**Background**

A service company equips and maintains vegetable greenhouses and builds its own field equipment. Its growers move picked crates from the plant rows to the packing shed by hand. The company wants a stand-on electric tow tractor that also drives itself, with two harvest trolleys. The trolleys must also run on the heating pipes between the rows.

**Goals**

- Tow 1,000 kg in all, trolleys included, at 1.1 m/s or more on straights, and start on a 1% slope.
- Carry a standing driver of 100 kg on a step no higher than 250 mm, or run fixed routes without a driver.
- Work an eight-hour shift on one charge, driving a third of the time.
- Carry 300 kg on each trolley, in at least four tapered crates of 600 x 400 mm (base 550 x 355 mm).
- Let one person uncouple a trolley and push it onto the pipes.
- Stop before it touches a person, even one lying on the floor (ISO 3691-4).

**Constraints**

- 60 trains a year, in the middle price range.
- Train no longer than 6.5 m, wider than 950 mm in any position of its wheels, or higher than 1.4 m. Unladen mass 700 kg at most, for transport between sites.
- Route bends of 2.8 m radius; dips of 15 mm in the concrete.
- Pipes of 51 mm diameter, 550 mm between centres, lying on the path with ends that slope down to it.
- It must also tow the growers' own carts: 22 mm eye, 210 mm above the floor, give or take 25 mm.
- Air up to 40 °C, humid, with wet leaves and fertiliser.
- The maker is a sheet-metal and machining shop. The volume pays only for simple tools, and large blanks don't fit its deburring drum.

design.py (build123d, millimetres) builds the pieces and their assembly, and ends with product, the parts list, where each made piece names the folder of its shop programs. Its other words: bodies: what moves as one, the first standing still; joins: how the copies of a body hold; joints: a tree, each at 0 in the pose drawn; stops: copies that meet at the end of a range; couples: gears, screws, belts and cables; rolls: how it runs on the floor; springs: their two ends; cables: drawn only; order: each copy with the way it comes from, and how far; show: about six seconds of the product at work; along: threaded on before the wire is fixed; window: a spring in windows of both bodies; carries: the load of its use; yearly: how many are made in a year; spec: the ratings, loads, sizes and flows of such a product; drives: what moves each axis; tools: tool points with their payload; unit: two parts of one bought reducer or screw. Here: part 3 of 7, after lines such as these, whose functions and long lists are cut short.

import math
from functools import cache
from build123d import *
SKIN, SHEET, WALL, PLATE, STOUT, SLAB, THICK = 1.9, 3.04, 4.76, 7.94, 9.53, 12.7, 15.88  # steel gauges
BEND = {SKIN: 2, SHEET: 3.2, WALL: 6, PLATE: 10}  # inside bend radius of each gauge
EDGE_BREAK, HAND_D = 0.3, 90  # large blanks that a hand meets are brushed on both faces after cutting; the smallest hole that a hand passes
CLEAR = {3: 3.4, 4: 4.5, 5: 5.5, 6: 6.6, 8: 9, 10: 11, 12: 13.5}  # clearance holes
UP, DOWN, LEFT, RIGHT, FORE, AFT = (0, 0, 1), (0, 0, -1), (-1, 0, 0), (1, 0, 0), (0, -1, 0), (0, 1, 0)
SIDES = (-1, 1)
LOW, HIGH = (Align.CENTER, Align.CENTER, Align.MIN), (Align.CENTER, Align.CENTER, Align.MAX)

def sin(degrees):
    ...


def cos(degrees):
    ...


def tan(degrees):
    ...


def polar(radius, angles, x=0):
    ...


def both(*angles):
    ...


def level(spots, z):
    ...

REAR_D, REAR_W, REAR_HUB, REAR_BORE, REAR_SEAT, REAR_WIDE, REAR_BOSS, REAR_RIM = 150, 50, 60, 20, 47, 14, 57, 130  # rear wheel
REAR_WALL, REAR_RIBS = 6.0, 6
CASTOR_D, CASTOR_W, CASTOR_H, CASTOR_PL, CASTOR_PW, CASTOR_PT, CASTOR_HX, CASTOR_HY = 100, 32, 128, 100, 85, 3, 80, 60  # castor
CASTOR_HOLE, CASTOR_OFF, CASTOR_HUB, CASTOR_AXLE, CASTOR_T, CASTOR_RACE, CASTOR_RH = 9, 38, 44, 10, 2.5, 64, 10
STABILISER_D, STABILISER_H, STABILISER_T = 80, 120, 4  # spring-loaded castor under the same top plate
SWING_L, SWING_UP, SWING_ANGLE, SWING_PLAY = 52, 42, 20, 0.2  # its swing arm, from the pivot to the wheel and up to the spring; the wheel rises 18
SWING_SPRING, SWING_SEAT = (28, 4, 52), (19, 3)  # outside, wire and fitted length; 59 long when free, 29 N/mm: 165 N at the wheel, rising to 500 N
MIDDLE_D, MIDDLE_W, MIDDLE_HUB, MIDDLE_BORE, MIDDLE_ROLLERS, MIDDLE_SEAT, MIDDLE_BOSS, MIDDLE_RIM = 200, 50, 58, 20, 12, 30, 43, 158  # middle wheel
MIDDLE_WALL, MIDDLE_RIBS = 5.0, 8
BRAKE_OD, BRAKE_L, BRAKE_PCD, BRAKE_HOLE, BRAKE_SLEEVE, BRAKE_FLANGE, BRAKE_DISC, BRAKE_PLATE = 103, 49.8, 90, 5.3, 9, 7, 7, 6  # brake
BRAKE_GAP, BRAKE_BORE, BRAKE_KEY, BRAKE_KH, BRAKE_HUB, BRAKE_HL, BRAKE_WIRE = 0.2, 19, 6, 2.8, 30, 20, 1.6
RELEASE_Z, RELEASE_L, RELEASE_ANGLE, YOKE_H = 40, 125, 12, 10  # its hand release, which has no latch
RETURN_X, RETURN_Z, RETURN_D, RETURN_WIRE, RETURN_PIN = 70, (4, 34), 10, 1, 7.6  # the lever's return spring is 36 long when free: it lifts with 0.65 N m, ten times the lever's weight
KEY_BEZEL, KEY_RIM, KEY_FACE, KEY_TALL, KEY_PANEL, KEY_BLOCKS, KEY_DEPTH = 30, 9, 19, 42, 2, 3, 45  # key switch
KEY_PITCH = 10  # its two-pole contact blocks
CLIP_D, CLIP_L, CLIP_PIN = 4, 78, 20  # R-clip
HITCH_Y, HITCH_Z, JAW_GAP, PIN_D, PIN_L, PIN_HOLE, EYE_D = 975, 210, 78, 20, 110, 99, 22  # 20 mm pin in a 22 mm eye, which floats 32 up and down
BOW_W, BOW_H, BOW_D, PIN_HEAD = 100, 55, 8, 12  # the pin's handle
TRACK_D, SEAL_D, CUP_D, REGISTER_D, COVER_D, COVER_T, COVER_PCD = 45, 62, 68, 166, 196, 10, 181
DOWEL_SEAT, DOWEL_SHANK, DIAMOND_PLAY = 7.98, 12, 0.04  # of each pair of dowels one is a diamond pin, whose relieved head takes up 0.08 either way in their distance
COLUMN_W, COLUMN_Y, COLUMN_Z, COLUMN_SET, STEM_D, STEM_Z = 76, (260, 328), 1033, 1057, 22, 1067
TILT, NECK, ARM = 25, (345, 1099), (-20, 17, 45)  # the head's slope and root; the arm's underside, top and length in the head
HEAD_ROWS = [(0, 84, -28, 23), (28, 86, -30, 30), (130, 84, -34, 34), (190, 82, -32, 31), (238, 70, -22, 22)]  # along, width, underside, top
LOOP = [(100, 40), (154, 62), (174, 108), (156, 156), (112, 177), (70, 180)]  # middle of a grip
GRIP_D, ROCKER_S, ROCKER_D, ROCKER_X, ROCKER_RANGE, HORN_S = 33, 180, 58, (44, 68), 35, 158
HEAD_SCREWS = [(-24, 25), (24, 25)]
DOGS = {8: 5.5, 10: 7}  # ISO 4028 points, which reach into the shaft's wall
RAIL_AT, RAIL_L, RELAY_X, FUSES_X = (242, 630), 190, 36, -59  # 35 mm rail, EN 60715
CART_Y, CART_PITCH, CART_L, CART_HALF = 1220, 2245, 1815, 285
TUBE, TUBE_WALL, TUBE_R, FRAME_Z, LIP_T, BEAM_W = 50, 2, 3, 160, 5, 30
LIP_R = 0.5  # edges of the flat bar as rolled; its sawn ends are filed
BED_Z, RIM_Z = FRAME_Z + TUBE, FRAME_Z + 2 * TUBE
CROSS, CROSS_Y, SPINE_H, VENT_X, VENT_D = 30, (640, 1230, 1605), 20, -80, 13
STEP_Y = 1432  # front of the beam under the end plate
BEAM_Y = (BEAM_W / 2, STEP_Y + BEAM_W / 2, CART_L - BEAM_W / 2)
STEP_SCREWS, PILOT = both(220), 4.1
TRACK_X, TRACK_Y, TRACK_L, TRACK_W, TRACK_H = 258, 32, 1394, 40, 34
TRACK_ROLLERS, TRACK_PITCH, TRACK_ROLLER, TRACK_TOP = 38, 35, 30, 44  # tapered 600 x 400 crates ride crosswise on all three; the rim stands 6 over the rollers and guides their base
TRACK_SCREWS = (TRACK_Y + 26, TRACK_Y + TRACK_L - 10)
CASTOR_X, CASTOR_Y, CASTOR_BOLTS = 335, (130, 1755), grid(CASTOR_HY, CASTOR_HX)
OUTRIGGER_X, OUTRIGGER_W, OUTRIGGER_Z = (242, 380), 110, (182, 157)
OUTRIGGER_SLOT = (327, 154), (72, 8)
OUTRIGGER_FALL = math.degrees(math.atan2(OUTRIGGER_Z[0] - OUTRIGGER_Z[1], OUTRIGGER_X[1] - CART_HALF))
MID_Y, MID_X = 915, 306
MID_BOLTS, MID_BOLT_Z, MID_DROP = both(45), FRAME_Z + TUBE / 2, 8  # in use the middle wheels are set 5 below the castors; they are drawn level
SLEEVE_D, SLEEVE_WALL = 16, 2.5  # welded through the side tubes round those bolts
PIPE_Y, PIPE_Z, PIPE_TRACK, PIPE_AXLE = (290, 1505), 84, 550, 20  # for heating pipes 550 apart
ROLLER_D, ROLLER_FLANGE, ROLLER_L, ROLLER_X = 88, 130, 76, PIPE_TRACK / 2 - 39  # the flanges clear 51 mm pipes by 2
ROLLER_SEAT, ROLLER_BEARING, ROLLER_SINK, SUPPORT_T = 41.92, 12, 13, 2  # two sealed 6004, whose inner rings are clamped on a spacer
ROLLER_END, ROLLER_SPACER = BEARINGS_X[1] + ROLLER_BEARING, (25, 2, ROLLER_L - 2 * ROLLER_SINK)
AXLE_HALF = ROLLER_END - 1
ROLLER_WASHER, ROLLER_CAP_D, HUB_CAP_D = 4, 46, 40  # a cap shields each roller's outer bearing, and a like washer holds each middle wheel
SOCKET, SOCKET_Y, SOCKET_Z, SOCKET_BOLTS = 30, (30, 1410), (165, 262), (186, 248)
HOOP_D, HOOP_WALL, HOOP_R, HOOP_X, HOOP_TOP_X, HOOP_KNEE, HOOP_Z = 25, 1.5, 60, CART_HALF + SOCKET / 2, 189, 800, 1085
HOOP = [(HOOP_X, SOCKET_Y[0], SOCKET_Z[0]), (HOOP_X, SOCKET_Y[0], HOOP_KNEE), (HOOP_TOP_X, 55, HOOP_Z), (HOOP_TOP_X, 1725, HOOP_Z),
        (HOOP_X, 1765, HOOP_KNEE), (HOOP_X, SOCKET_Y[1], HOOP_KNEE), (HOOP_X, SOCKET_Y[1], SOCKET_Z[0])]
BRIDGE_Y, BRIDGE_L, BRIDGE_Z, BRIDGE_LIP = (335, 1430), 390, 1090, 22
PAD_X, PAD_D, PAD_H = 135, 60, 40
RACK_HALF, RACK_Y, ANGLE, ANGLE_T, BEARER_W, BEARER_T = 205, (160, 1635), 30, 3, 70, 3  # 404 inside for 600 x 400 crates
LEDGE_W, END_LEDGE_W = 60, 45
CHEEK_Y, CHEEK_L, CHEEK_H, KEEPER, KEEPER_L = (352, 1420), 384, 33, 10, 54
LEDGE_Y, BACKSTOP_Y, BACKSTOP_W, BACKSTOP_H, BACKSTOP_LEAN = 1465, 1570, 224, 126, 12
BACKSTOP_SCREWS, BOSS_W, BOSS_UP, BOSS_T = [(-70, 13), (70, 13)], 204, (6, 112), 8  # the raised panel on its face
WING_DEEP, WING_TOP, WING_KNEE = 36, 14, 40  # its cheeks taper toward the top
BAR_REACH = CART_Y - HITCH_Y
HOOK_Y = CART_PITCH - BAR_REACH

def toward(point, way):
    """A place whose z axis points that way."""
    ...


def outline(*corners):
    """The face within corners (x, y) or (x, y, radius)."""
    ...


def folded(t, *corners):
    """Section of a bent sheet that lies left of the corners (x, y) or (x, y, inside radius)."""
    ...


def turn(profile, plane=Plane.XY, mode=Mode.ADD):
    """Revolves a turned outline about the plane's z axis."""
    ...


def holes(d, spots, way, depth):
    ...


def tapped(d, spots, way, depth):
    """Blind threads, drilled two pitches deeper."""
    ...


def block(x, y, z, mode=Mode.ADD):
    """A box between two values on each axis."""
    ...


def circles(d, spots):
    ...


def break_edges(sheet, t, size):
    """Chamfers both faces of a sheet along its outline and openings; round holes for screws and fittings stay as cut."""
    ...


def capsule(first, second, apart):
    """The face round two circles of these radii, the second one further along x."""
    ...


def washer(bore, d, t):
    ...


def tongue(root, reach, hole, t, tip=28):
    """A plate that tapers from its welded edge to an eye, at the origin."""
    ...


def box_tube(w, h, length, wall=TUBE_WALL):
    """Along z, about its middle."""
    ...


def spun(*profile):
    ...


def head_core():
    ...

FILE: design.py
@cache
def make_head_body():
    with BuildPart() as body:
        add(head_core())
        block(both(COLUMN_W / 2 + 0.2), (0, ARM[2] + 30), (ARM[0], ARM[1] + 0.3), Mode.SUBTRACT)
        holes(CLEAR[8], level(HEAD_SCREWS, ARM[0]), DOWN, 20)
        holes(15, level(HEAD_SCREWS, ARM[0] - 5), DOWN, 20)
        holes(12.2, [(-ROCKER_X[1], ROCKER_S, 0)], RIGHT, 2 * ROCKER_X[1])
        add(make_horn_button(), mode=Mode.SUBTRACT)
    return body.part


@cache
def make_head_grip():
    with BuildPart() as grip:
        with BuildLine() as middle:
            Spline(*LOOP, tangents=(RIGHT, LEFT))
        with BuildSketch(Plane.YZ.offset(LOOP[0][0])):
            with Locations((LOOP[0][1], 0)):
                Circle(GRIP_D / 2)
        sweep(path=middle.line)
    return grip.part

@cache
def make_thumb_rockers():
    with BuildPart() as rockers:
        for side in SIDES:
            with BuildSketch(Plane((side * sum(ROCKER_X) / 2, ROCKER_S, 0), (0, cos(30), sin(30)), RIGHT)):
                add(capsule(ROCKER_D / 2, 10, 38))
            extrude(amount=(ROCKER_X[1] - ROCKER_X[0]) / 2, both=True)
        fillet(rockers.edges().filter_by(Axis.X, reverse=True), 4)
        with Locations(*[toward((side * ROCKER_X[0], ROCKER_S + 38 * cos(30), 38 * sin(30)), (side, 0, 0)) for side in SIDES]):
            with Locations((0, 0, 6)):
                Cylinder(9, 36, align=LOW)  # thumb ears
        with Locations(toward((0, ROCKER_S, 0), RIGHT)):
            Cylinder(6, 2 * ROCKER_X[1] - 2)
    return rockers.part


@cache
def make_horn_button():
    with BuildPart() as button:
        with BuildSketch(Plane.XY.offset(26)):
            with Locations((0, HORN_S)):
                RectangleRounded(62, 46, 6)
        extrude(amount=10)
        fillet(button.edges().group_by(Axis.Z)[-1], 2)
    return button.part


@cache
def make_belly_button():
    s, width, low, top = HEAD_ROWS[-1]
    with BuildPart() as button:
        with BuildSketch(Plane.XZ.offset(-s)):
            RectangleRounded(width + 4, top - low + 4, 12)
        extrude(amount=-24)
        fillet(button.edges().group_by(Axis.Y)[-1], 10)
    return button.part


# ---------------------------------------------------------------- trolley frame: sawn tube, welded in a jig
def mitred(bar, half):
    """Cuts a bar that lies along z at 45 degrees, through z = -half and half on its axis; +x is the long side."""
    with BuildPart() as cut:
        add(bar)
        for side in SIDES:
            split(bisect_by=Plane((0, 0, side * half), z_dir=(1, 0, -side)), keep=Keep.TOP)
    return cut.part


SIDE_HALF, END_HALF = (CART_L - TUBE) / 2, CART_HALF - TUBE / 2


def side_tube(hand):
    with BuildPart() as tube:
        add(mitred(box_tube(TUBE, TUBE, CART_L), SIDE_HALF))
        holes(SLEEVE_D, [(TUBE / 2, 0, hand * (MID_Y + y - CART_L / 2)) for y in MID_BOLTS], LEFT, TUBE)
        holes(PILOT, [(TRACK_X - END_HALF, TUBE / 2, hand * (y - CART_L / 2)) for y in TRACK_SCREWS], FORE, TUBE_WALL)
    return tube.part


@cache
def make_bolt_sleeve():
    with BuildPart() as sleeve:
        with BuildSketch():
            Circle(SLEEVE_D / 2)
            circles(SLEEVE_D - 2 * SLEEVE_WALL, [(0, 0)])
        extrude(amount=TUBE / 2, both=True)
    return sleeve.part


@cache
def make_left_side_tube():
    return side_tube(1)


@cache
def make_right_side_tube():
    return side_tube(-1)


@cache
def make_end_tube():
    return mitred(box_tube(TUBE, TUBE, 2 * CART_HALF), END_HALF)


BEAM_L, CROSS_L, SPINE_L = 2 * (CART_HALF - LIP_T), 2 * (CART_HALF - TUBE), CART_L - 2 * TUBE


@cache
def make_front_beam():
    with BuildPart() as beam:
        add(box_tube(BEAM_W, TUBE, BEAM_L))
        holes(PILOT, [(-BEAM_W / 2, 0, 0)], RIGHT, TUBE_WALL)  # vent
    return beam.part


@cache
def make_step_beam():
    with BuildPart() as beam:
        add(box_tube(BEAM_W, TUBE, BEAM_L))
        holes(PILOT, [(0, TUBE / 2, x) for x in STEP_SCREWS], FORE, TUBE_WALL)
    return beam.part


@cache
def make_cross_tube():
    with BuildPart() as tube:
        add(box_tube(CROSS, CROSS, CROSS_L))
        holes(VENT_D, [(CROSS / 2, 0, -VENT_X)], LEFT, TUBE_WALL)
    return tube.part


@cache
def make_spine_tube():
    with BuildPart() as tube:
        add(box_tube(TRACK_W, SPINE_H, SPINE_L))
        holes(PILOT, [(0, SPINE_H / 2, y - CART_L / 2) for y in TRACK_SCREWS], FORE, TUBE_WALL)
    return tube.part


def flat_bar(w, h, length):
    with BuildPart() as bar:
        Box(w, h, length)
    return bar.part


@cache
def make_side_lip():
    with BuildPart() as lip:
        with BuildSketch():
            RectangleRounded(LIP_T, TUBE, LIP_R)
        extrude(amount=CART_L / 2, both=True)
        chamfer(lip.faces().filter_by(Plane.XY).edges(), EDGE_BREAK)
    return lip.part


@cache
def make_castor_seat():
    with BuildPart() as seat:
        with BuildSketch():
            with Locations((sum(OUTRIGGER_X) / 2, 0)):
                RectangleRounded(OUTRIGGER_X[1] - OUTRIGGER_X[0] + 6, OUTRIGGER_W + 6, 3)
            circles(8, [(CASTOR_X + x, y) for x, y in CASTOR_BOLTS])
        extrude(amount=PLATE)
    return seat.part


@cache
def make_outrigger():
    fall, low, half = OUTRIGGER_FALL, CASTOR_H + PLATE, OUTRIGGER_W / 2
    inner, outer = Vector(CART_HALF + (BEND[SHEET] + SHEET + 2) * sin(fall), OUTRIGGER_Z[0]), Vector(OUTRIGGER_X[1], OUTRIGGER_Z[1])
    square = Vector(-sin(fall), -cos(fall)) * (BEND[SHEET] + SHEET + 2)  # the ends stand square to the roof across the bends
    with BuildPart() as outrigger:
        with BuildSketch(Plane((inner.X, 0, inner.Y), AFT, (cos(fall), 0, -sin(fall)))):
            add(folded(SHEET, (half, -70), (half, 0), (-half, 0), (-half, -70)))
        extrude(amount=150, both=True)
        with BuildSketch(Plane.XZ):
            end = inner + Vector(cos(fall), -sin(fall)) * ((outer.X - inner.X) / cos(fall))
            add(outline((OUTRIGGER_X[0], low), ((end + square).X, low), *[(p.X, p.Y) for p in (end + square, end - square, inner - square, inner + square)],
                        (CART_HALF, FRAME_Z), (OUTRIGGER_X[0], FRAME_Z)))
        extrude(amount=OUTRIGGER_W, both=True, mode=Mode.INTERSECT)
        with BuildSketch(Plane.XZ):  # a slot in each side follows the roof
            with Locations(OUTRIGGER_SLOT[0]):
                SlotOverall(*OUTRIGGER_SLOT[1], -fall)
        extrude(amount=OUTRIGGER_W, both=True, mode=Mode.SUBTRACT)
    return outrigger.part


@cache
def make_outrigger_web():
    """Stands in the middle of the outrigger, between its roof and the castor's seat."""
    ridge, ends, low = CART_HALF + (BEND[SHEET] + SHEET + 2) * sin(OUTRIGGER_FALL), (CART_HALF + 5, OUTRIGGER_X[1] - 3), CASTOR_H + PLATE
    roof = [(x, OUTRIGGER_Z[0] - (x - ridge) * tan(OUTRIGGER_FALL) - SHEET / cos(OUTRIGGER_FALL)) for x in ends]
    with BuildPart() as web:
        with BuildSketch():
            add(outline(*[(x, low) for x in ends], *roof[::-1]))
        extrude(amount=SHEET / 2, both=True)
    return web.part


@cache
def make_axle_hanger():
    top = BED_Z - 10 - PIPE_Z
    with BuildPart() as hanger:
        with BuildSketch():
            add(outline((-22, -22, 20), (22, -22, 20), (35, top, 3), (-35, top, 3)))
            circles(PIPE_AXLE + 0.3, [(0, 0)])
        extrude(amount=PLATE)
    return hanger.part


@cache
def make_pipe_axle():
    with BuildPart() as axle:
        Cylinder(PIPE_AXLE / 2, 2 * AXLE_HALF)
        for side in SIDES:
            tapped(8, [(0, 0, side * AXLE_HALF)], (0, 0, -side), 18)
    return axle.part


ROLLER_BORE = 37
PIPE_ROLLER = [(ROLLER_SEAT, 0, 0.8), (ROLLER_D, 0, 2), (ROLLER_D, ROLLER_L - 14), (ROLLER_FLANGE, ROLLER_L - 9), (ROLLER_FLANGE, ROLLER_L, 2), (ROLLER_SEAT, ROLLER_L, 0.8),
               (ROLLER_SEAT, ROLLER_L - ROLLER_SINK), (ROLLER_BORE, ROLLER_L - ROLLER_SINK), (ROLLER_BORE, ROLLER_SINK), (ROLLER_SEAT, ROLLER_SINK)]


@cache
def make_pipe_roller():
    with BuildPart() as roller:
        turn(PIPE_ROLLER)
    return roller.part


@cache
def make_roller_spacer():
    d, wall, length = ROLLER_SPACER
    with BuildPart() as spacer:
        with BuildSketch():
            Circle(d / 2)
            circles(d - 2 * wall, [(0, 0)])
        extrude(amount=length / 2, both=True)
    return spacer.part


@cache
def make_roller_cap():
    return washer(CLEAR[8], ROLLER_CAP_D, SHEET)


SOCKET_L = SOCKET_Z[1] - SOCKET_Z[0]


@cache
def make_socket():
    with BuildPart() as socket:
        add(box_tube(SOCKET, SOCKET, SOCKET_L))
        holes(CLEAR[6], [(0, -SOCKET / 2, z - sum(SOCKET_Z) / 2) for z in SOCKET_BOLTS], AFT, SOCKET)
    return socket.part


@cache
def make_drawbar():
    return tongue(240, BAR_REACH, EYE_D, SLAB, 26)


@cache
def make_hook_plate():
    return tongue(160, HOOK_Y - CART_L, PIN_D + 0.5, PLATE)


@cache
def make_wheel_plate():
    top = MID_BOLT_Z + 24 - MIDDLE_D / 2
    with BuildPart() as plate:
        with BuildSketch():
            add(outline((-26, -26, 24), (26, -26, 24), (68, top - 40, 20), (68, top, 10), (-68, top, 10), (-68, top - 40, 20)))
            circles(20.3, [(0, 0)])
            with Locations(*[(y, MID_BOLT_Z + MID_DROP / 2 - MIDDLE_D / 2) for y in MID_BOLTS]):
                SlotCenterToCenter(MID_DROP, CLEAR[10], 90, mode=Mode.SUBTRACT)
        extrude(amount=PLATE)
    return plate.part


COLLAR = MID_X - CART_HALF - PLATE
STUB_END = COLLAR + MIDDLE_HUB + 0.6
STUB_AXLE = [(0, 2 - PLATE), (20, 2 - PLATE, 1), (20, 0), (34, 0, 0.5), (34, COLLAR, 0.5), (19.85, COLLAR), (19.85, STUB_END, 0.8), (0, STUB_END)]


@cache
def make_stub_axle():
    with BuildPart() as axle:
        turn(STUB_AXLE)
        tapped(10, [(0, 0, STUB_END)], DOWN, 21)
    return axle.part


@cache
def make_middle_wheel_washer():
    return washer(CLEAR[10], HUB_CAP_D, SHEET)


@cache
def make_end_plate(edge=EDGE_BREAK):
    top, half = RIM_Z + SKIN, CART_HALF - LIP_T
    with BuildPart() as plate:
        with BuildSketch(Plane.YZ):
            add(folded(SKIN, (CART_L, top), (STEP_Y - SKIN - 1, top), (STEP_Y - SKIN - 1, BED_Z + 4)))
        extrude(amount=half, both=True)
        holes(CLEAR[5], [(x, y, top) for x in STEP_SCREWS for y in BEAM_Y[1:]], DOWN, SKIN)
        break_edges(plate.part, SKIN, edge)
    return plate.part


# ---------------------------------------------------------------- hoops and rack
def hoop_corners(side):
    return [(side * x, y, z) for x, y, z in HOOP]


def side_hoop(side):
    with BuildPart() as hoop:
        with BuildLine() as middle:
            FilletPolyline(*hoop_corners(side), radius=HOOP_R)
        with BuildSketch(Plane(hoop_corners(side)[0])):
            Circle(HOOP_D / 2)
            Circle(HOOP_D / 2 - HOOP_WALL, mode=Mode.SUBTRACT)
        sweep(path=middle.wire())
        holes(CLEAR[6], [(side * HOOP_X, y - HOOP_D / 2, z) for y in SOCKET_Y for z in SOCKET_BOLTS], AFT, HOOP_D)
    return hoop.part


@cache
def make_right_hoop():
    return side_hoop(1)


@cache
def make_left_hoop():
    return side_hoop(-1)


@cache
def make_bridge_plate(edge=EDGE_BREAK):
    half = BRIDGE_L / 2
    with BuildPart() as plate:
        with BuildSketch(Plane.YZ):
            add(folded(SKIN, (half, -BRIDGE_LIP), (half, 0), (-half, 0), (-half, -BRIDGE_LIP)))
        extrude(amount=HOOP_TOP_X - HOOP_D / 2, both=True)
        holes(CLEAR[8], [(s * PAD_X, 0, 0) for s in SIDES], DOWN, SKIN)
        break_edges(plate.part, SKIN, edge)
    return plate.part


def angle_bar(half, ledge):
    """Mitred angle along z; its corner lies on the axis, the legs run to +x and +y."""
    with BuildPart() as bar:
        with BuildSketch():
            add(outline((0, 0), (ledge, 0), (ledge, ANGLE_T), (ANGLE_T, ANGLE_T), (ANGLE_T, ANGLE), (0, ANGLE)))
        extrude(amount=half, both=True)
        for side in SIDES:
            split(bisect_by=Plane((0, 0, side * half), z_dir=(-1, 0, -side)), keep=Keep.TOP)
    return bar.part


RACK_L, BEARER_L = RACK_Y[1] - RACK_Y[0], 2 * (RACK_HALF - SHEET)


@cache
def make_rack_side():
    return angle_bar(RACK_L / 2, LEDGE_W)


@cache
def make_rack_end():
    return angle_bar(RACK_HALF, END_LEDGE_W)


@cache
def make_rack_bearer():
    """A channel along z, which lies over two pads; its back is on the axis, and its legs run to +y."""
    outer, inner = BEARER_W / 2, BEARER_W / 2 - BEARER_T
    with BuildPart() as bearer:
        with BuildSketch():
            add(outline((-outer, 0), (outer, 0), (outer, ANGLE), (inner, ANGLE), (inner, BEARER_T), (-inner, BEARER_T), (-inner, ANGLE), (-outer, ANGLE)))
        extrude(amount=BEARER_L / 2, both=True)
        holes(CLEAR[8], [(0, 0, s * PAD_X) for s in SIDES], AFT, BEARER_T)
    return bearer.part


@cache
def make_rack_cheek(edge=EDGE_BREAK):
    with BuildPart() as cheek:
        with BuildSketch():
            add(outline((-CHEEK_L / 2, -CHEEK_H, 2), (CHEEK_L / 2, -CHEEK_H, 2), (CHEEK_L / 2, 0), (-CHEEK_L / 2, 0)))
        extrude(amount=SHEET)
        break_edges(cheek.part, SHEET, edge)
    return cheek.part


@cache
def make_rack_keeper():
    return flat_bar(KEEPER, KEEPER, KEEPER_L)


@cache
def make_rack_shelf(edge=EDGE_BREAK):
    half, back = RACK_HALF - ANGLE_T - 1, RACK_Y[1] - ANGLE_T - 1
    with BuildPart() as shelf:
        with BuildSketch():
            add(outline((-half, LEDGE_Y, 2), (half, LEDGE_Y, 2), (half, back, 2), (-half, back, 2)))
            circles(CLEAR[5], [(x, BACKSTOP_Y + y) for x, y in BACKSTOP_SCREWS])
        extrude(amount=SHEET)
        break_edges(shelf.part, SHEET, edge)
    return shelf.part


@cache
def make_backstop():
    half, lean = BACKSTOP_W / 2, Vector(0, -sin(BACKSTOP_LEAN), cos(BACKSTOP_LEAN))
    with BuildPart() as stop:
        with BuildSketch(Plane.YZ):  # face and foot
            add(folded(SKIN, (lean.Y * BACKSTOP_H, lean.Z * BACKSTOP_H), (0, 0), (44, 0)))
        extrude(amount=half - 8, both=True)
        with BuildSketch(Plane(lean * 14, RIGHT, lean)):  # cheeks, folded back
            add(folded(SKIN, (-half, WING_DEEP), (-half, 0), (half, 0), (half, WING_DEEP)))
        extrude(amount=BACKSTOP_H - 14)
        with BuildSketch(Plane((0, 0, 0), lean.cross(Vector(RIGHT)), RIGHT)):
            add(outline((WING_DEEP, WING_KNEE), (WING_DEEP, BACKSTOP_H), (WING_TOP, BACKSTOP_H)))
        extrude(amount=half, both=True, mode=Mode.SUBTRACT)
        holes(CLEAR[5], level(BACKSTOP_SCREWS, 0), UP, SKIN)
    return stop.part


@cache
def make_backstop_panel():
    half = BOSS_W / 2
    with BuildPart() as panel:
        with BuildSketch():
            add(outline((-half, BOSS_UP[0], 2), (half, BOSS_UP[0], 2), (half, BOSS_UP[1], 16), (-half, BOSS_UP[1], 16)))
        extrude(amount=BOSS_T)
    return panel.part


# ---------------------------------------------------------------- standard parts
CAP = {3: (5.5, 2.5), 4: (7, 3), 5: (8.5, 4), 6: (10, 5), 8: (13, 6), 10: (16, 8)}  # ISO 4762: head and key
BUTTON = {4: (7.6, 2.2, 2.5), 5: (9.5, 2.75, 3), 6: (10.5, 3.3, 4), 8: (14, 4.4, 5)}  # ISO 7380: head, its height, key
HEX = {4: (7, 2.8, 3.2), 5: (8, 3.5, 4.7), 6: (10, 4, 5.2), 8: (13, 5.3, 6.8), 10: (16, 6.4, 8.4), 12: (18, 7.5, 10.8), 16: (24, 10, 14.8)}  # across flats, bolt head, nut
CIRCLIPS = {35: (33, 1.5, 5.6, 3.9, 2.5, 5, 5), 20: (19, 1.2, 4, 2.6, 2, 4, 3.6)}  # DIN 471: groove, thickness, lug, back, hole, lug width, gap
TAPERS = {32008: (40, CUP_D, 19, 19, 14.5, 6.6, 22, 12.358, -114.3, 126.16), 30205: (25, 52, 16.25, 15, 13, 6.3, 16, 11.921, -82.89, 93.2)}  # bore, outside, widths, rollers, their lean, apex and distance
RACE_ANGLE = 13.856


def hexagon(flats, z, mode=Mode.ADD):
    extrude(Plane.XY.offset(z[0]) * outline(*polar(flats / 2 / cos(30), range(0, 360, 60))), z[1] - z[0], UP, mode=mode)


def cap_screw(d, length):
    with BuildPart() as screw:
        turn([(0, -length), (d, -length, 0.5), (d, 0), (CAP[d][0], 0), (CAP[d][0], d, d / 10), (0, d)])
        hexagon(CAP[d][1], (0.45 * d, d), Mode.SUBTRACT)
    return screw.part


def button_screw(d, length):
    head, high, flats = BUTTON[d]
    with BuildPart() as screw:
        turn([(0, -length), (d, -length, 0.5), (d, 0), (head, 0), (head, 0.3 * high), (0.55 * head, high), (0, high)])
        hexagon(flats, (0.35 * high, high), Mode.SUBTRACT)
    return screw.part


def hex_bolt(d, length):
    with BuildPart() as bolt:
        turn([(0, -length), (d, -length, 0.6), (d, 0), (0, 0)])
        hexagon(HEX[d][0], (0, HEX[d][1]))
    return bolt.part


def dog_screw(d, length):
    point = d / 2 - length
    with BuildPart() as screw:
        turn([(0, -length), (DOGS[d], -length, 0.3), (DOGS[d], point), (d, point, 0.6), (d, 0, 0.4), (0, 0)])
        hexagon(d / 2, (-0.5 * d, 0), Mode.SUBTRACT)
    return screw.part


def tapping_screw(d, length):
    with BuildPart() as screw:
        turn([(0, -length), (0.2 * d, -length), (d, 0.8 * d - length), (d, 0), (1.9 * d, 0), (1.9 * d, 0.8 * d, 0.3 * d), (0, 0.8 * d)])
        for angle in (0, 90):
            with Locations(Location((0, 0, 0.8 * d), angle)):
                Box(d, 0.2 * d, 0.8 * d, mode=Mode.SUBTRACT)
    return screw.part


def lock_nut(d):
    (flats, _, high), nylon = HEX[d], 1.8 if d == 4 else 0.3 * d
    with BuildPart() as nut:
        hexagon(flats, (0, high))
        turn([(d, 0), (1.16 * flats, 0, 0.08 * flats), (1.16 * flats, high, 0.08 * flats), (d, high)], mode=Mode.INTERSECT)
        turn([(d, high), (0.94 * flats, high), (0.8 * flats, high + nylon), (d, high + nylon)])
    return nut.part


def thin_nut(d, flats, high):
    with BuildPart() as nut:
        hexagon(flats, (0, high))
        holes(d, [(0, 0, 0)], UP, high)
    return nut.part


def ring(bore, outside, width):
    return spun((bore, 0), (outside, 0), (outside, width), (bore, width))


def pin(d, length):
    return spun((0, 0), (d, 0, 0.6), (d, length, 0.6), (0, length))


def diamond_pin(shank, d, length):
    """A round shank, and a wider head that bears on two lands toward x, each a quarter of d wide."""
    head = d - DIAMOND_PLAY
    with BuildPart() as diamond:
        turn([(0, 0), (shank, 0, 0.6), (shank, DOWEL_SHANK), (head, DOWEL_SHANK), (head, length, 0.6), (0, length)])
        with BuildSketch(Plane.XY.offset(DOWEL_SHANK)):
            Circle(d)
            add(outline((0.7 * d, 0), (0, 0.4 * d), (-0.7 * d, 0), (0, -0.4 * d)), mode=Mode.SUBTRACT)
        extrude(amount=length - DOWEL_SHANK, mode=Mode.SUBTRACT)
    return diamond.part


def circlip(shaft):
    groove, t, lug, back, hole, wide, gap = CIRCLIPS[shaft]
    inner, across = groove / 2, (gap + wide) / 2
    with BuildPart() as clip:
        with BuildSketch() as plan:
            with Locations((0, 0.2 * back)):
                Circle(inner + 0.8 * back)
            with Locations((-across, -0.6 * inner), (across, -0.6 * inner)):
                Rectangle(wide, inner + lug, align=(Align.CENTER, Align.MAX))
            Circle(inner + lug, mode=Mode.INTERSECT)
            Circle(inner, mode=Mode.SUBTRACT)
            Rectangle(gap, inner + 2 * lug, align=(Align.CENTER, Align.MAX), mode=Mode.SUBTRACT)
            fillet(plan.vertices(), 0.15 * back)
            circles(hole, [(s * across, -math.sqrt((inner + lug - hole) ** 2 - across ** 2)) for s in SIDES])
        extrude(amount=t)
    return clip.part


def ball_ring(bore, outside, width, outer):
    part, low, high = bore + 0.32 * (outside - bore), width / 3, 2 * width / 3
    if outer:
        return spun((part + 0.1, 0.6), (outside - 6, 0.6), (outside - 6, 0), (outside, 0, 0.3), (outside, width, 0.3), (outside - 6, width), (outside - 6, width - 0.6), (part + 0.1, width - 0.6),
                    (part + 0.1, high - 0.05), (part - 2.4, high - 0.05), (part - 2.4, low + 0.05), (part + 0.1, low + 0.05))
    return spun((bore, 0, 0.3), (part, 0), (part, low), (part - 2.5, low), (part - 2.5, high), (part, high), (part, width), (bore, width, 0.3))


def taper_cup(size):
    """Its back lies on z = 0."""
    _, outside, _, _, cup, _, _, _, apex, _ = TAPERS[size]
    with BuildPart() as race:
        Cylinder(outside / 2, cup, align=LOW)
        fillet(race.edges().filter_by(GeomType.CIRCLE).sort_by(Axis.Z)[0], 1)
        Cone(0.04 - apex * tan(RACE_ANGLE), 0.04 + (cup - apex) * tan(RACE_ANGLE), cup, align=LOW, mode=Mode.SUBTRACT)
    return race.part


def taper_cone(size):
    """Inner ring, rollers and cage."""
    bore, outside, total, width, _, roller, count, lean, apex, reach = TAPERS[size]
    half, long, low, high = RACE_ANGLE - lean, 0.68 * width, total - 0.87 * width, total - 0.19 * width
    small, large = ((z - apex) * tan(lean - half) + 0.05 for z in (low, high))
    cage, flare = (bore + outside) / 4 + 0.2 * roller, 0.41 * width * tan(lean)
    with BuildPart() as race:
        with Locations((0, 0, (low + high) / 2)):
            Cone(cage - flare, cage + flare, 0.82 * width)
            Cone(cage - flare - 0.12 * roller, cage + flare - 0.12 * roller, 0.82 * width, mode=Mode.SUBTRACT)
        with Locations(*[Rot(0, 0, 360 * k / count) * Pos(0, 0, apex) * Rot(0, lean, 0) * Pos(0, 0, reach) for k in range(count)]):
            Cone((reach - long / 2) * tan(half), (reach + long / 2) * tan(half), long)
        with BuildSketch(Plane.XZ):
            add(outline((bore / 2, total - width), (small + 0.12 * roller, total - width), (small + 0.12 * roller, low), (small, low), (large, high), (large + 0.35 * roller, high),
                        (large + 0.35 * roller, total), (bore / 2, total, 1)))
        revolve(axis=Axis.Z)
    return race.part


@cache
def make_shaft_seal():
    lip = [(TRACK_D + over, z) for over, z in ((4.5, 2), (4.5, 6.6), (3, 6.6), (0, 5), (3, 2), (0, 0.7), (0, 0.3), (3, 0))]
    return spun((SEAL_D, 0, 0.6), (SEAL_D, 7, 0.6), (57, 7), (57, 2), *lip)


@cache
def make_cover_seal():
    with BuildPart() as seal:
        Torus((REGISTER_D - 2.4) / 2, 1.5)
    return seal.part


@cache
def make_oil_plug():
    with BuildPart() as plug:
        turn([(0, -12), (12, -12, 0.8), (12, 0), (17, 0), (17, 3, 0.5), (0, 3)])
        hexagon(6, (-4, 3), Mode.SUBTRACT)
    return plug.part


def set_screw(d, length):
    with BuildPart() as screw:
        turn([(0, -length), (d, -length, 0.6), (d, 0, 0.3), (0, 0)])
        hexagon(d / 2, (-0.4 * d, 0), Mode.SUBTRACT)
    return screw.part


@cache
def make_shell_stud():
    with BuildPart() as stud:
        turn([(0, -11), (6, -11, 0.6), (6, -2.6), (4.58, -2.6), (4.58, 0), (8, 0, 0.2), (8, 10), (13, 10), (13, 15.5, 0.5), (0, 15.5)])
        hexagon(4, (12.2, 15.5), Mode.SUBTRACT)
    return stud.part


@cache
def make_floor_gland():
    with BuildPart() as gland:
        turn([(0, -8), (16, -8), (16, 0), (15.2, 0), (15.2, 5.5), (21.2, 5.5), (21.2, 19), (20.1, 20.1), (15.2, 25), (0, 25)])
        hexagon(19, (0, 3.5))
        holes(10, [(0, 0, -8)], UP, 33)
    return gland.part


@cache
def make_power_gland():
    with BuildPart() as gland:
        turn([(0, -8), (20, -8), (20, 0), (21.2, 0), (21.2, 9), (25, 9), (25, 21), (18, 27), (0, 27)])
        hexagon(25, (0, 6.5))
        holes(13, [(0, 0, -8)], UP, 35)
    return gland.part


@cache
def make_hoop_plug():
    bore = HOOP_D - 2 * HOOP_WALL
    ribs = [corner for z in (-11.3, -8.5, -5.7, -2.8) for corner in ((bore - 2.4, z), (bore, z), (bore, z + 0.9), (bore - 2.4, z + 0.9))]
    return spun((0, 0), (bore - 5.6, 0), (bore - 5.6, -13), (bore - 2.4, -13), *ribs, (bore - 2.4, 0), (HOOP_D, 0), (HOOP_D, 4, 1), (0, 4))


@cache
def make_hitch_pin():
    with BuildPart() as part:
        turn([(0, -PIN_L), (PIN_D, -PIN_L, 2), (PIN_D, 0), (30, 0), (30, PIN_HEAD, 1), (0, PIN_HEAD)])
        with BuildLine(Plane.XZ.shift_origin((0, 0, PIN_HEAD / 2 + BOW_H / 2))) as bow:
            FilletPolyline(*[(i * BOW_W / 2, j * BOW_H / 2) for i, j in ((-1, -1), (1, -1), (1, 1), (-1, 1))], radius=2 * BOW_D, close=True)
        with BuildSketch(Plane(bow.wire() @ 0, z_dir=bow.wire() % 0)):
            Circle(BOW_D / 2)
        sweep(path=bow.wire())
        holes(5, [(-PIN_D, 0, -PIN_HOLE)], RIGHT, 2 * PIN_D)
    return part.part


@cache
def make_vent_plug():
    return spun((0, 2.4), (12, 2.2), (18, 1), (18, 0), (VENT_D - 0.1, 0), (VENT_D - 0.1, -TUBE_WALL), (VENT_D + 0.7, -TUBE_WALL - 0.4), (VENT_D - 1, -9), (VENT_D - 2.6, -9), (VENT_D - 2.6, 0), (0, 0))


@cache
def make_rack_pad():
    return spun((0, 12), (8, 12), (8, 0), (PAD_D, 0, 1), (PAD_D, PAD_H, 1), (8, PAD_H), (8, PAD_H - 12), (0, PAD_H - 12))


# ---------------------------------------------------------------- units as sold, to their data sheets
def make_rear_wheel_centre():
    inside = REAR_RIM / 2 - REAR_WALL
    with BuildPart() as centre:
        with Locations((0, 0, REAR_HUB / 2)):
            Cylinder(REAR_RIM / 2, REAR_W)
            Cylinder(inside, REAR_W, mode=Mode.SUBTRACT)
            Cylinder(inside + 0.1, REAR_WALL)  # web
            if REAR_RIBS:
                with PolarLocations((inside + REAR_BOSS / 2) / 2, REAR_RIBS):
                    Box(inside - REAR_BOSS / 2 + 2, REAR_WALL * 0.8, REAR_W * 0.7)
            Cylinder(REAR_BOSS / 2, REAR_HUB - 1)
            Cylinder(REAR_SEAT / 2 - 2, REAR_HUB, mode=Mode.SUBTRACT)
        with Locations((0, 0, (0.5 + REAR_WIDE) / 2), (0, 0, REAR_HUB - (0.5 + REAR_WIDE) / 2)):
            Cylinder(REAR_SEAT / 2, REAR_WIDE + 0.5, mode=Mode.SUBTRACT)  # bearing seats
    return centre.part


def make_rear_wheel_tread():
    with BuildPart() as tread:
        with Locations((0, 0, REAR_HUB / 2)):
            Cylinder(REAR_D / 2, REAR_W)
            fillet(tread.edges(), 3)
            Cylinder(REAR_RIM / 2, REAR_W, mode=Mode.SUBTRACT)
    return tread.part


def make_rear_wheel_bearings():
    with BuildPart() as bearings:
        with Locations((0, 0, REAR_HUB / 2)):
            Cylinder(REAR_BORE / 2 + 2.5, REAR_HUB)  # inner rings and the spacer tube between them
        with Locations((0, 0, 0.5 + REAR_WIDE / 2), (0, 0, REAR_HUB - 0.5 - REAR_WIDE / 2)):
            Cylinder(REAR_SEAT / 2, REAR_WIDE - 0.6)
            Cylinder(REAR_SEAT / 2 - 2.5, REAR_WIDE, mode=Mode.SUBTRACT)
            Cylinder(REAR_SEAT / 2 - 2.4, REAR_WIDE - 2)  # shields, set back between the rings
            Cylinder(REAR_BORE / 2 + 2.5, REAR_WIDE)
        with Locations((0, 0, REAR_HUB / 2)):
            Cylinder(REAR_BORE / 2, REAR_HUB, mode=Mode.SUBTRACT)
    return bearings.part


def make_castor_plate(t):
    with BuildPart() as plate:
        with Locations((0, 0, -CASTOR_PT / 2)):
            Box(CASTOR_PL, CASTOR_PW, CASTOR_PT)
        fillet(plate.edges().filter_by(Axis.Z), 2.5 * CASTOR_PT)
        with GridLocations(CASTOR_HX, CASTOR_HY, 2, 2):
            Hole(CASTOR_HOLE / 2)
        with Locations((0, 0, -CASTOR_PT)):  # upper ball race
            Cone(0.36 * CASTOR_RACE, 0.46 * CASTOR_RACE, 0.45 * CASTOR_RH, rotation=(180, 0, 0), align=(Align.CENTER, Align.CENTER, Align.MIN))
        floor = CASTOR_PT + CASTOR_RH + t
        with Locations((0, 0, -floor / 2 - 0.2)):  # king pin, riveted under the fork
            Cylinder(CASTOR_AXLE / 2 + 1, floor + 0.4 - CASTOR_PT)
        with Locations((0, 0, -floor - 0.2)):
            Cone(0.8 * CASTOR_AXLE + 1, 0.6 * CASTOR_AXLE, 0.3 * CASTOR_AXLE, rotation=(180, 0, 0), align=(Align.CENTER, Align.CENTER, Align.MIN))
        Cylinder(0.8 * CASTOR_AXLE, CASTOR_PT, mode=Mode.SUBTRACT)  # the pin's head lies sunk in the plate
    return plate.part


def make_castor_fork(d, high, t):
    top, axle = -CASTOR_PT - CASTOR_RH, d / 2 - high
    with BuildPart() as fork:
        with BuildSketch(Plane.YZ):  # bent sheet: a crown and two legs
            with Locations((0, top - high)):
                RectangleRounded(CASTOR_HUB + 2 * t, 2 * high, 2.5 * t)
                RectangleRounded(CASTOR_HUB, 2 * high - 2 * t, 1.5 * t, mode=Mode.SUBTRACT)
        extrude(amount=2 * d, both=True)
        with BuildSketch(Plane.XZ):  # outline from the side
            with Locations((-CASTOR_OFF, axle)):
                Circle(1.3 * CASTOR_AXLE)
            with Locations((0, top - CASTOR_RH / 2)):
                Rectangle(CASTOR_RACE, CASTOR_RH)
            make_hull()
        extrude(amount=d, both=True, mode=Mode.INTERSECT)
        with Locations((0, 0, top)):  # lower ball race
            Cone(CASTOR_RACE / 2, 0.46 * CASTOR_RACE, 0.5 * CASTOR_RH, align=(Align.CENTER, Align.CENTER, Align.MIN))
        with Locations((0, 0, top)):
            Cylinder(CASTOR_AXLE / 2 + 1.1, 3 * CASTOR_RH, mode=Mode.SUBTRACT)
        with Locations(Location((-CASTOR_OFF, 0, axle), (90, 0, 0))):
            Cylinder(CASTOR_AXLE / 2, CASTOR_HUB + 2 * t + 1.6 * CASTOR_AXLE)
        for side in (-1, 1):  # bolt head and nut
            with BuildSketch(Plane((-CASTOR_OFF, side * (CASTOR_HUB / 2 + t), axle), (1, 0, 0), (0, side, 0))):
                RegularPolygon(0.8 * CASTOR_AXLE, 6, major_radius=False)
            extrude(amount=0.65 * CASTOR_AXLE)
    return fork.part


def make_castor_wheel(d, high):
    with BuildPart() as wheel:
        with Locations(Location((-CASTOR_OFF, 0, d / 2 - high), (90, 0, 0))):
            Cylinder(d / 2, CASTOR_W)
        fillet(wheel.edges().filter_by(GeomType.CIRCLE), 0.16 * CASTOR_W)
        for side in (-1, 1):
            with Locations(Location((-CASTOR_OFF, side * CASTOR_W / 2, d / 2 - high), (90, 0, 0))):
                Cylinder(0.38 * d, 0.06 * CASTOR_W, mode=Mode.SUBTRACT)  # the rim lies in from the tread
                Cylinder(0.33 * d, 0.6 * CASTOR_W, mode=Mode.SUBTRACT)
        with Locations(Location((-CASTOR_OFF, 0, d / 2 - high), (90, 0, 0))):
            Cylinder(0.9 * CASTOR_AXLE + 2, CASTOR_HUB - 0.4)
            Cylinder(CASTOR_AXLE / 2 + 0.1, 2 * CASTOR_HUB, mode=Mode.SUBTRACT)
    return wheel.part


SWING_AT = Vector(SWING_L - CASTOR_OFF, 0, STABILISER_D / 2 - STABILISER_H)
SWING_SEATS = [SWING_AT + Vector(x, 0, SWING_UP) for x in (0, SWING_SPRING[2])]  # on the arm, on the fork


def castor_pin(at, width):
    """A bolt across that width, with its head and nut."""
    with Locations(toward(at, AFT)):
        Cylinder(CASTOR_AXLE / 2, width + 1.6 * CASTOR_AXLE)
    for side in SIDES:
        with Locations(toward(at + Vector(0, side * width / 2), (0, side, 0))):
            add(thin_nut(CASTOR_AXLE - 1, HEX[CASTOR_AXLE][0], HEX[CASTOR_AXLE][1]))

def make_stabiliser_fork():
    t, top, eye = STABILISER_T, -CASTOR_PT - CASTOR_RH, 1.3 * CASTOR_AXLE
    inside, wall, low = CASTOR_HUB / 2 + t + SWING_PLAY, SWING_SEATS[1].X, SWING_SEATS[1].Z - SWING_SPRING[0] / 2 - t
    stop = SWING_AT.X + (SWING_UP + SWING_SEAT[0] / 2) * sin(SWING_ANGLE) + SWING_SEAT[1] * cos(SWING_ANGLE)
    with BuildPart() as fork:
        with BuildSketch(Plane.XZ):  # outline from the side
            add(outline((-CASTOR_RACE / 2, top), (-CASTOR_RACE / 2, top - CASTOR_RH), (SWING_AT.X - 0.7 * eye, SWING_AT.Z - eye, eye), (SWING_AT.X + 0.7 * eye, SWING_AT.Z - eye, eye), (wall + t, low), (wall + t, top, t)))
        extrude(amount=inside + t, both=True)
        block((-CASTOR_RACE, wall), both(inside), (-STABILISER_H, top - t), Mode.SUBTRACT)  # leaves a crown, two legs and a front wall
        turn([(0, top), (CASTOR_RACE - 4, top), (0.92 * CASTOR_RACE - 4, top + CASTOR_RH / 2), (0, top + CASTOR_RH / 2)])  # lower ball race
        holes(CASTOR_AXLE + 2.2, [(0, 0, 0)], DOWN, t - top)
        with Locations(toward(SWING_SEATS[1], LEFT)):  # this peg guides the spring and ends the stroke
            Cylinder(SWING_SEAT[0] / 2 - 1.5, wall - stop, align=LOW)
        for side in SIDES:  # the spring holds the arm against these lugs
            block((SWING_AT.X - t - 6, SWING_AT.X - t), (side * 11, side * 21), (top - t - 11, top - t))
        castor_pin(SWING_AT, 2 * (inside + t))
    return fork.part


def make_stabiliser_arm():
    t, eye, axle = STABILISER_T, 1.3 * CASTOR_AXLE, SWING_AT - Vector(SWING_L, 0)
    low, high = (SWING_SEATS[0].Z + s * (SWING_SPRING[0] / 2 + 2) for s in SIDES)
    with BuildPart() as arm:
        with BuildSketch(Plane.XZ):
            with Locations((axle.X, axle.Z)):
                add(capsule(eye, eye, SWING_L))
            add(outline((axle.X, axle.Z), (SWING_AT.X, SWING_AT.Z), (SWING_AT.X, high), (SWING_AT.X - t, high)))
        extrude(amount=CASTOR_HUB / 2 + t, both=True)
        block(both(STABILISER_D), both(CASTOR_HUB / 2), (-STABILISER_H, 0), Mode.SUBTRACT)
        block((SWING_AT.X - t, SWING_AT.X), both(CASTOR_HUB / 2), (low, high))  # the spring's seat joins the two cheeks
        with Locations(toward(SWING_SEATS[0], RIGHT)):
            Cylinder(SWING_SEAT[0] / 2, SWING_SEAT[1], align=LOW)
        holes(CASTOR_AXLE + 0.1, [SWING_AT - Vector(0, CASTOR_HUB)], AFT, 2 * CASTOR_HUB)
        castor_pin(axle, CASTOR_HUB + 2 * t)
    return arm.part


def make_middle_wheel_centre():
    inside = MIDDLE_RIM / 2 - MIDDLE_WALL
    with BuildPart() as centre:
        with Locations((0, 0, MIDDLE_HUB / 2)):
            Cylinder(MIDDLE_RIM / 2, MIDDLE_W)
            Cylinder(inside, MIDDLE_W, mode=Mode.SUBTRACT)
            Cylinder(inside + 0.1, MIDDLE_WALL)  # web
            with PolarLocations((inside + MIDDLE_BOSS / 2) / 2, MIDDLE_RIBS):
                Box(inside - MIDDLE_BOSS / 2 + 2, MIDDLE_WALL * 0.8, MIDDLE_W * 0.75)
            Cylinder(MIDDLE_BOSS / 2, MIDDLE_HUB)
            Cylinder(MIDDLE_SEAT / 2, MIDDLE_HUB, mode=Mode.SUBTRACT)
    return centre.part


def make_middle_wheel_tread():
    with BuildPart() as tread:
        with Locations((0, 0, MIDDLE_HUB / 2)):
            Cylinder(MIDDLE_D / 2, MIDDLE_W)
            fillet(tread.edges(), MIDDLE_W * 0.16)
            Cylinder(MIDDLE_RIM / 2, MIDDLE_W, mode=Mode.SUBTRACT)
    return tread.part


def make_middle_wheel_bearing():
    deep = 1.5 if MIDDLE_ROLLERS else 0  # the rollers' ends show in a groove
    middle, r = (MIDDLE_SEAT + MIDDLE_BORE) / 4, (MIDDLE_SEAT - MIDDLE_BORE) / 4 - 0.6
    with BuildPart() as bearing:
        with Locations((0, 0, MIDDLE_HUB / 2)):
            Cylinder(MIDDLE_SEAT / 2, MIDDLE_HUB)
            if MIDDLE_ROLLERS:
                Cylinder(middle + r, MIDDLE_HUB, mode=Mode.SUBTRACT)
                Cylinder(middle + r, MIDDLE_HUB - 2 * deep)
                with PolarLocations(middle, MIDDLE_ROLLERS):
                    Cylinder(r, MIDDLE_HUB - 1)
            Cylinder(MIDDLE_BORE / 2, MIDDLE_HUB, mode=Mode.SUBTRACT)
    return bearing.part


def brake_bars(d, low, high):
    """Upright round bars where the three screws pass."""
    with BuildPart() as bars:
        with Locations(*[(BRAKE_PCD / 2 * math.cos(math.radians(a)), BRAKE_PCD / 2 * math.sin(math.radians(a)), (low + high) / 2) for a in (90, 210, 330)]):
            Cylinder(d / 2, high - low)
    return bars.part


def make_brake_body():
    low = BRAKE_FLANGE + BRAKE_DISC + BRAKE_PLATE + BRAKE_GAP
    with BuildPart() as body:
        with Locations((0, 0, (low + BRAKE_L) / 2)):
            Cylinder(BRAKE_OD / 2, BRAKE_L - low)
        chamfer(body.edges().group_by(Axis.Z)[-1], 0.01 * BRAKE_OD)
        with Locations((0, 0, BRAKE_L)):
            Cylinder(BRAKE_PCD * 0.36, 1.6, mode=Mode.SUBTRACT)  # shallow recess on the back
        add(brake_bars(BRAKE_SLEEVE, 0, low + 1))
        if BRAKE_FLANGE:
            with Locations((0, 0, BRAKE_FLANGE / 2)):
                Cylinder(BRAKE_OD / 2, BRAKE_FLANGE)
        with Locations((0, 0, BRAKE_L / 2)):
            Cylinder(BRAKE_HUB / 2 + 0.5, BRAKE_L, mode=Mode.SUBTRACT)
        add(brake_bars(BRAKE_HOLE, 0, BRAKE_L), mode=Mode.SUBTRACT)
        with Locations((0, -BRAKE_OD / 2, low + 0.3 * (BRAKE_L - low))):
            Box(2 * BRAKE_WIRE + 1, 6, BRAKE_WIRE + 1, mode=Mode.SUBTRACT)  # where the leads come out
        for side in SIDES:  # the hand release turns here
            holes(6.2, [(0, side * BRAKE_OD / 2, RELEASE_Z)], (0, -side, 0), 3)
        block((BRAKE_OD / 2 - 3, BRAKE_OD / 2 + 6), both(8), (RELEASE_Z + YOKE_H / 2, RELEASE_Z + YOKE_H / 2 + 3))  # the yoke rests against this tab
        block((BRAKE_OD / 2 - 3, RETURN_X + 8), both(8), (0, RETURN_Z[0]))  # seat of the return spring, whose pin ends the lever's stroke
        with Locations((RETURN_X, 0, 0)):
            Cylinder(RETURN_PIN / 2, RELEASE_Z - (RETURN_X + RETURN_PIN / 2) * sin(RELEASE_ANGLE) - (RELEASE_Z - RETURN_Z[1] + 3) * cos(RELEASE_ANGLE), align=LOW)
    return body.part


def make_brake_lever():
    """The hand release: a yoke that lifts the armature only while a hand holds it down."""
    inside = BRAKE_OD / 2 + 2.5
    with BuildPart() as lever:
        with BuildSketch(Plane.XY.offset(RELEASE_Z)):
            Circle(inside + 3)
            Circle(inside, mode=Mode.SUBTRACT)
            split(bisect_by=Plane.YZ.offset(-6))
        extrude(amount=YOKE_H / 2, both=True)
        with Locations(*[toward((0, s * (BRAKE_OD / 2 - 2.8), RELEASE_Z), (0, s, 0)) for s in SIDES]):
            Cylinder(3, 6, align=LOW)
        turn([(0, inside + 1), (8, inside + 1), (8, RELEASE_L - 35), (16, RELEASE_L - 35, 2), (16, RELEASE_L, 3), (0, RELEASE_L)], Plane((0, 0, RELEASE_Z), z_dir=RIGHT))
        turn([(0, -3), (RETURN_PIN, -3), (RETURN_PIN, 0), (RETURN_D + 2, 0), (RETURN_D + 2, 4), (0, 4)], Plane((RETURN_X, 0, RETURN_Z[1])))  # seat of the return spring
    return lever.part


def make_brake_plate():
    low = BRAKE_FLANGE + BRAKE_DISC
    with BuildPart() as plate:
        with Locations((0, 0, low + BRAKE_PLATE / 2)):
            Cylinder(BRAKE_OD / 2 - 0.5, BRAKE_PLATE)
            Cylinder(BRAKE_HUB / 2 + 0.5, BRAKE_PLATE, mode=Mode.SUBTRACT)
        add(brake_bars(BRAKE_SLEEVE + 0.4, low, low + BRAKE_PLATE), mode=Mode.SUBTRACT)  # it slides on the sleeves
    return plate.part


def make_brake_disc():
    with BuildPart() as rotor:
        with Locations((0, 0, BRAKE_FLANGE + BRAKE_DISC / 2)):
            Cylinder((BRAKE_PCD - BRAKE_SLEEVE) / 2 - 1, BRAKE_DISC - BRAKE_GAP)  # runs free while the coil pulls
        with Locations((0, 0, BRAKE_FLANGE + BRAKE_HL / 2)):
            Cylinder(BRAKE_HUB / 2, BRAKE_HL)
            Cylinder(BRAKE_BORE / 2, BRAKE_HL, mode=Mode.SUBTRACT)
            Box(BRAKE_KEY, BRAKE_BORE / 2 + BRAKE_KH, BRAKE_HL, align=(Align.CENTER, Align.MIN, Align.CENTER), mode=Mode.SUBTRACT)
    return rotor.part


def make_brake_leads():
    low = BRAKE_FLANGE + BRAKE_DISC + BRAKE_PLATE + BRAKE_GAP
    with BuildPart() as leads:
        with Locations(*[Location((x, -BRAKE_OD / 2 - 6, low + 0.3 * (BRAKE_L - low)), (90, 0, 0)) for x in (-0.55 * BRAKE_WIRE, 0.55 * BRAKE_WIRE)]):
            Cylinder(BRAKE_WIRE / 2, 17.5)
    return leads.part


def make_key_switch_head():
    with BuildPart() as head:
        with Locations((0, 0, KEY_RIM / 2)):
            Cylinder(KEY_BEZEL / 2, KEY_RIM)
        chamfer(head.edges().group_by(Axis.Z)[-1], 1.5)
        with Locations((0, 0, -8)):
            Cylinder(11, 16)  # M22 barrel through the panel
        with Locations((0, 11.5, -0.4 * KEY_PANEL)):
            Box(3, 2.4, 0.8 * KEY_PANEL)  # lug that sits in the hole's notch
        with Locations((0, 0, KEY_RIM / 2 + 1)):
            Cylinder(KEY_FACE / 2 + 0.15, KEY_RIM - 2, mode=Mode.SUBTRACT)  # pocket for the turning part
        with Locations((0, 0, -9)):
            Cylinder(8, 14, mode=Mode.SUBTRACT)
    return head.part


def make_key_switch_nut():
    with BuildPart() as nut:
        with Locations((0, 0, -KEY_PANEL - 2.5)):
            Cylinder(14.3, 5)
            Cylinder(11, 5, mode=Mode.SUBTRACT)
            with PolarLocations(14.6, 12):
                Cylinder(1.2, 5, mode=Mode.SUBTRACT)  # grips for the ring spanner
    return nut.part


def make_key_switch_lock():
    with BuildPart() as lock:
        with Locations((0, 0, KEY_RIM / 2 + 1.75)):
            Cylinder(KEY_FACE / 2, KEY_RIM - 0.5)
        chamfer(lock.edges().group_by(Axis.Z)[-1], 0.6)
        with Locations((0, 0, (KEY_RIM + KEY_TALL) / 2 - 6)):
            Box(2, 8, KEY_TALL - KEY_RIM - 12)  # the key's blade
        with BuildSketch(Plane.YZ):
            with Locations((0, KEY_TALL - 10)):
                RectangleRounded(24, 20, 7)
            with Locations((0, KEY_TALL - 5)):
                Circle(2.5, mode=Mode.SUBTRACT)  # for a key ring
        extrude(amount=1, both=True)
    return lock.part


def make_key_switch_contacts():
    deep = KEY_DEPTH - 20
    with BuildPart() as block:
        with Locations((0, 0, -16)):
            Box(30, 34, 8)  # carrier, clamped on the barrel
        with Locations((0, 0, -14)):
            Cylinder(11.05, 4, mode=Mode.SUBTRACT)
        with Locations((0, 0, -20 - deep / 2)):
            with GridLocations(KEY_PITCH, 1, KEY_BLOCKS, 1):
                Box(9.8, 40, deep)
        with Locations((0, 0, -KEY_DEPTH)):
            with GridLocations(KEY_PITCH, 10, KEY_BLOCKS, 4):
                Cylinder(3.3, 8, mode=Mode.SUBTRACT)
        with Locations((0, 0, -KEY_DEPTH + 3)):
            with GridLocations(KEY_PITCH, 10, KEY_BLOCKS, 4):
                Cylinder(2.9, 2)  # terminal screws
                with Locations((0, 0, -1)):
                    Box(5, 0.8, 1.2, mode=Mode.SUBTRACT)
        with Locations((0, 0, -KEY_DEPTH + 8)):
            with GridLocations(KEY_PITCH, 40, KEY_BLOCKS, 2):
                Box(5, 8, 4, mode=Mode.SUBTRACT)  # wire entries
    return block.part


def make_hitch_clip():
    grip = (CLIP_PIN + CLIP_D) / 2 + 0.05  # the wire's middle, round the pin
    loop, bend = 2.4 * CLIP_D, 2 * CLIP_D
    # the bends before and behind the pin have their centres at (-x, y) and (x, y); the loop's is at (back, loop)
    y = 3.2 * CLIP_D
    x = math.sqrt((grip + bend) ** 2 - y ** 2)
    back = -x - math.sqrt((bend + loop) ** 2 - (y - loop) ** 2)
    f, g = loop / (loop + bend), grip / (grip + bend)
    tip = CLIP_L + back - loop - CLIP_D / 2
    with BuildPart() as clip:
        with BuildLine() as wire:
            Line((tip, 0), (back, 0))
            a = TangentArc((back, 0), (back + f * (-x - back), loop + f * (y - loop)), tangent=(-1, 0))
            b = TangentArc(a @ 1, (-g * x, g * y), tangent=a % 1)
            c = TangentArc(b @ 1, (g * x, g * y), tangent=b % 1)
            TangentArc(c @ 1, (x + 0.77 * bend, y - 0.64 * bend), tangent=c % 1)  # the lip
        with BuildSketch(Plane((tip, 0, 0), z_dir=(-1, 0, 0))):
            Circle(CLIP_D / 2)
        sweep(path=wire.line)
        chamfer(clip.faces().filter_by(Plane.YZ).sort_by(Axis.X)[-1].edges(), 0.2 * CLIP_D)
    return clip.part


def snap_bushing(hole, t):
    return spun((hole - 3.5, 2, 0.6), (hole + 4, 2, 0.8), (hole + 4, 0), (hole - 0.1, 0), (hole - 0.1, -t), (hole + 0.8, -t - 0.4), (hole - 1.4, -t - 7), (hole - 3, -t - 7), (hole - 3, 0), (hole - 3.5, 0))


ROLLER_YS = [TRACK_L / 2 + 8 + TRACK_PITCH * (k - (TRACK_ROLLERS - 1) / 2) for k in range(TRACK_ROLLERS)]
ROLLER_Z = TRACK_TOP - TRACK_ROLLER / 2


@cache
def make_track_channel():
    half = TRACK_W / 2
    with BuildPart() as channel:
        with BuildSketch(Plane.XZ):
            add(outline((-half, 0), (half, 0), (half, TRACK_H + 1), (half - 5, TRACK_H + 1), (half - 5, TRACK_H - 10), (half - 1, TRACK_H - 10), (half - 1, 1), (1 - half, 1), (1 - half, TRACK_H - 10),
                        (5 - half, TRACK_H - 10), (5 - half, TRACK_H + 1), (-half, TRACK_H + 1)))
        extrude(amount=-TRACK_L)
        holes(CLEAR[5], [(0, y - TRACK_Y, 0) for y in TRACK_SCREWS], UP, 1)
        for side in SIDES:  # the ends of the rollers' pins
            holes(5, [(side * half, y, ROLLER_Z) for y in ROLLER_YS], (-side, 0, 0), 1.5)
    return channel.part


@cache
def make_track_rollers():
    with BuildPart() as rollers:
        with Locations(*[toward((0, y, ROLLER_Z), RIGHT) for y in ROLLER_YS]):
            Cylinder(TRACK_ROLLER / 2, TRACK_W - 10)
        block(both(1), (ROLLER_YS[0], ROLLER_YS[-1]), (ROLLER_Z - 1, ROLLER_Z + 1))
    return rollers.part


# ---------------------------------------------------------------- electrics but for lamps, scanner and stop button
PORTS = {  # sockets on each unit's front
    "Traction drive": {"plus": (66, 44), "minus": (30, 44), "motor": (-10, -44), "encoder": (30, -44), "bus": (66, -10), "brake": (-66, 44), "release": (-30, 44), "safe": (66, -44)},
    "Steering drive": {"power": (44, 18), "motor": (-48, -18), "encoder": (-16, -18), "bus": (16, -18), "safe": (48, -18)},
    "Contactor": {"in": (14, 20), "out": (-14, 20), "coil": (14, -22), "mirror": (-14, -22)},
    "Precharge module": {"in": (0, 24), "on": (0, 0), "out": (0, -24)},
    "Converter": {"in": (-40, 0), "out": (40, -14), "on": (40, 14)},
    "Radio": {"bus": (0, -18), "antenna": (0, 18)},
}
PLUG_H, HEADER_H = 10, 7
RAIL_HOLES = both(RAIL_L / 2 - 8)
RELAY_SIZE, FUSES_SIZE, RAIL_H = (112.5, 112, 84), (68, 84, 52), 7.5
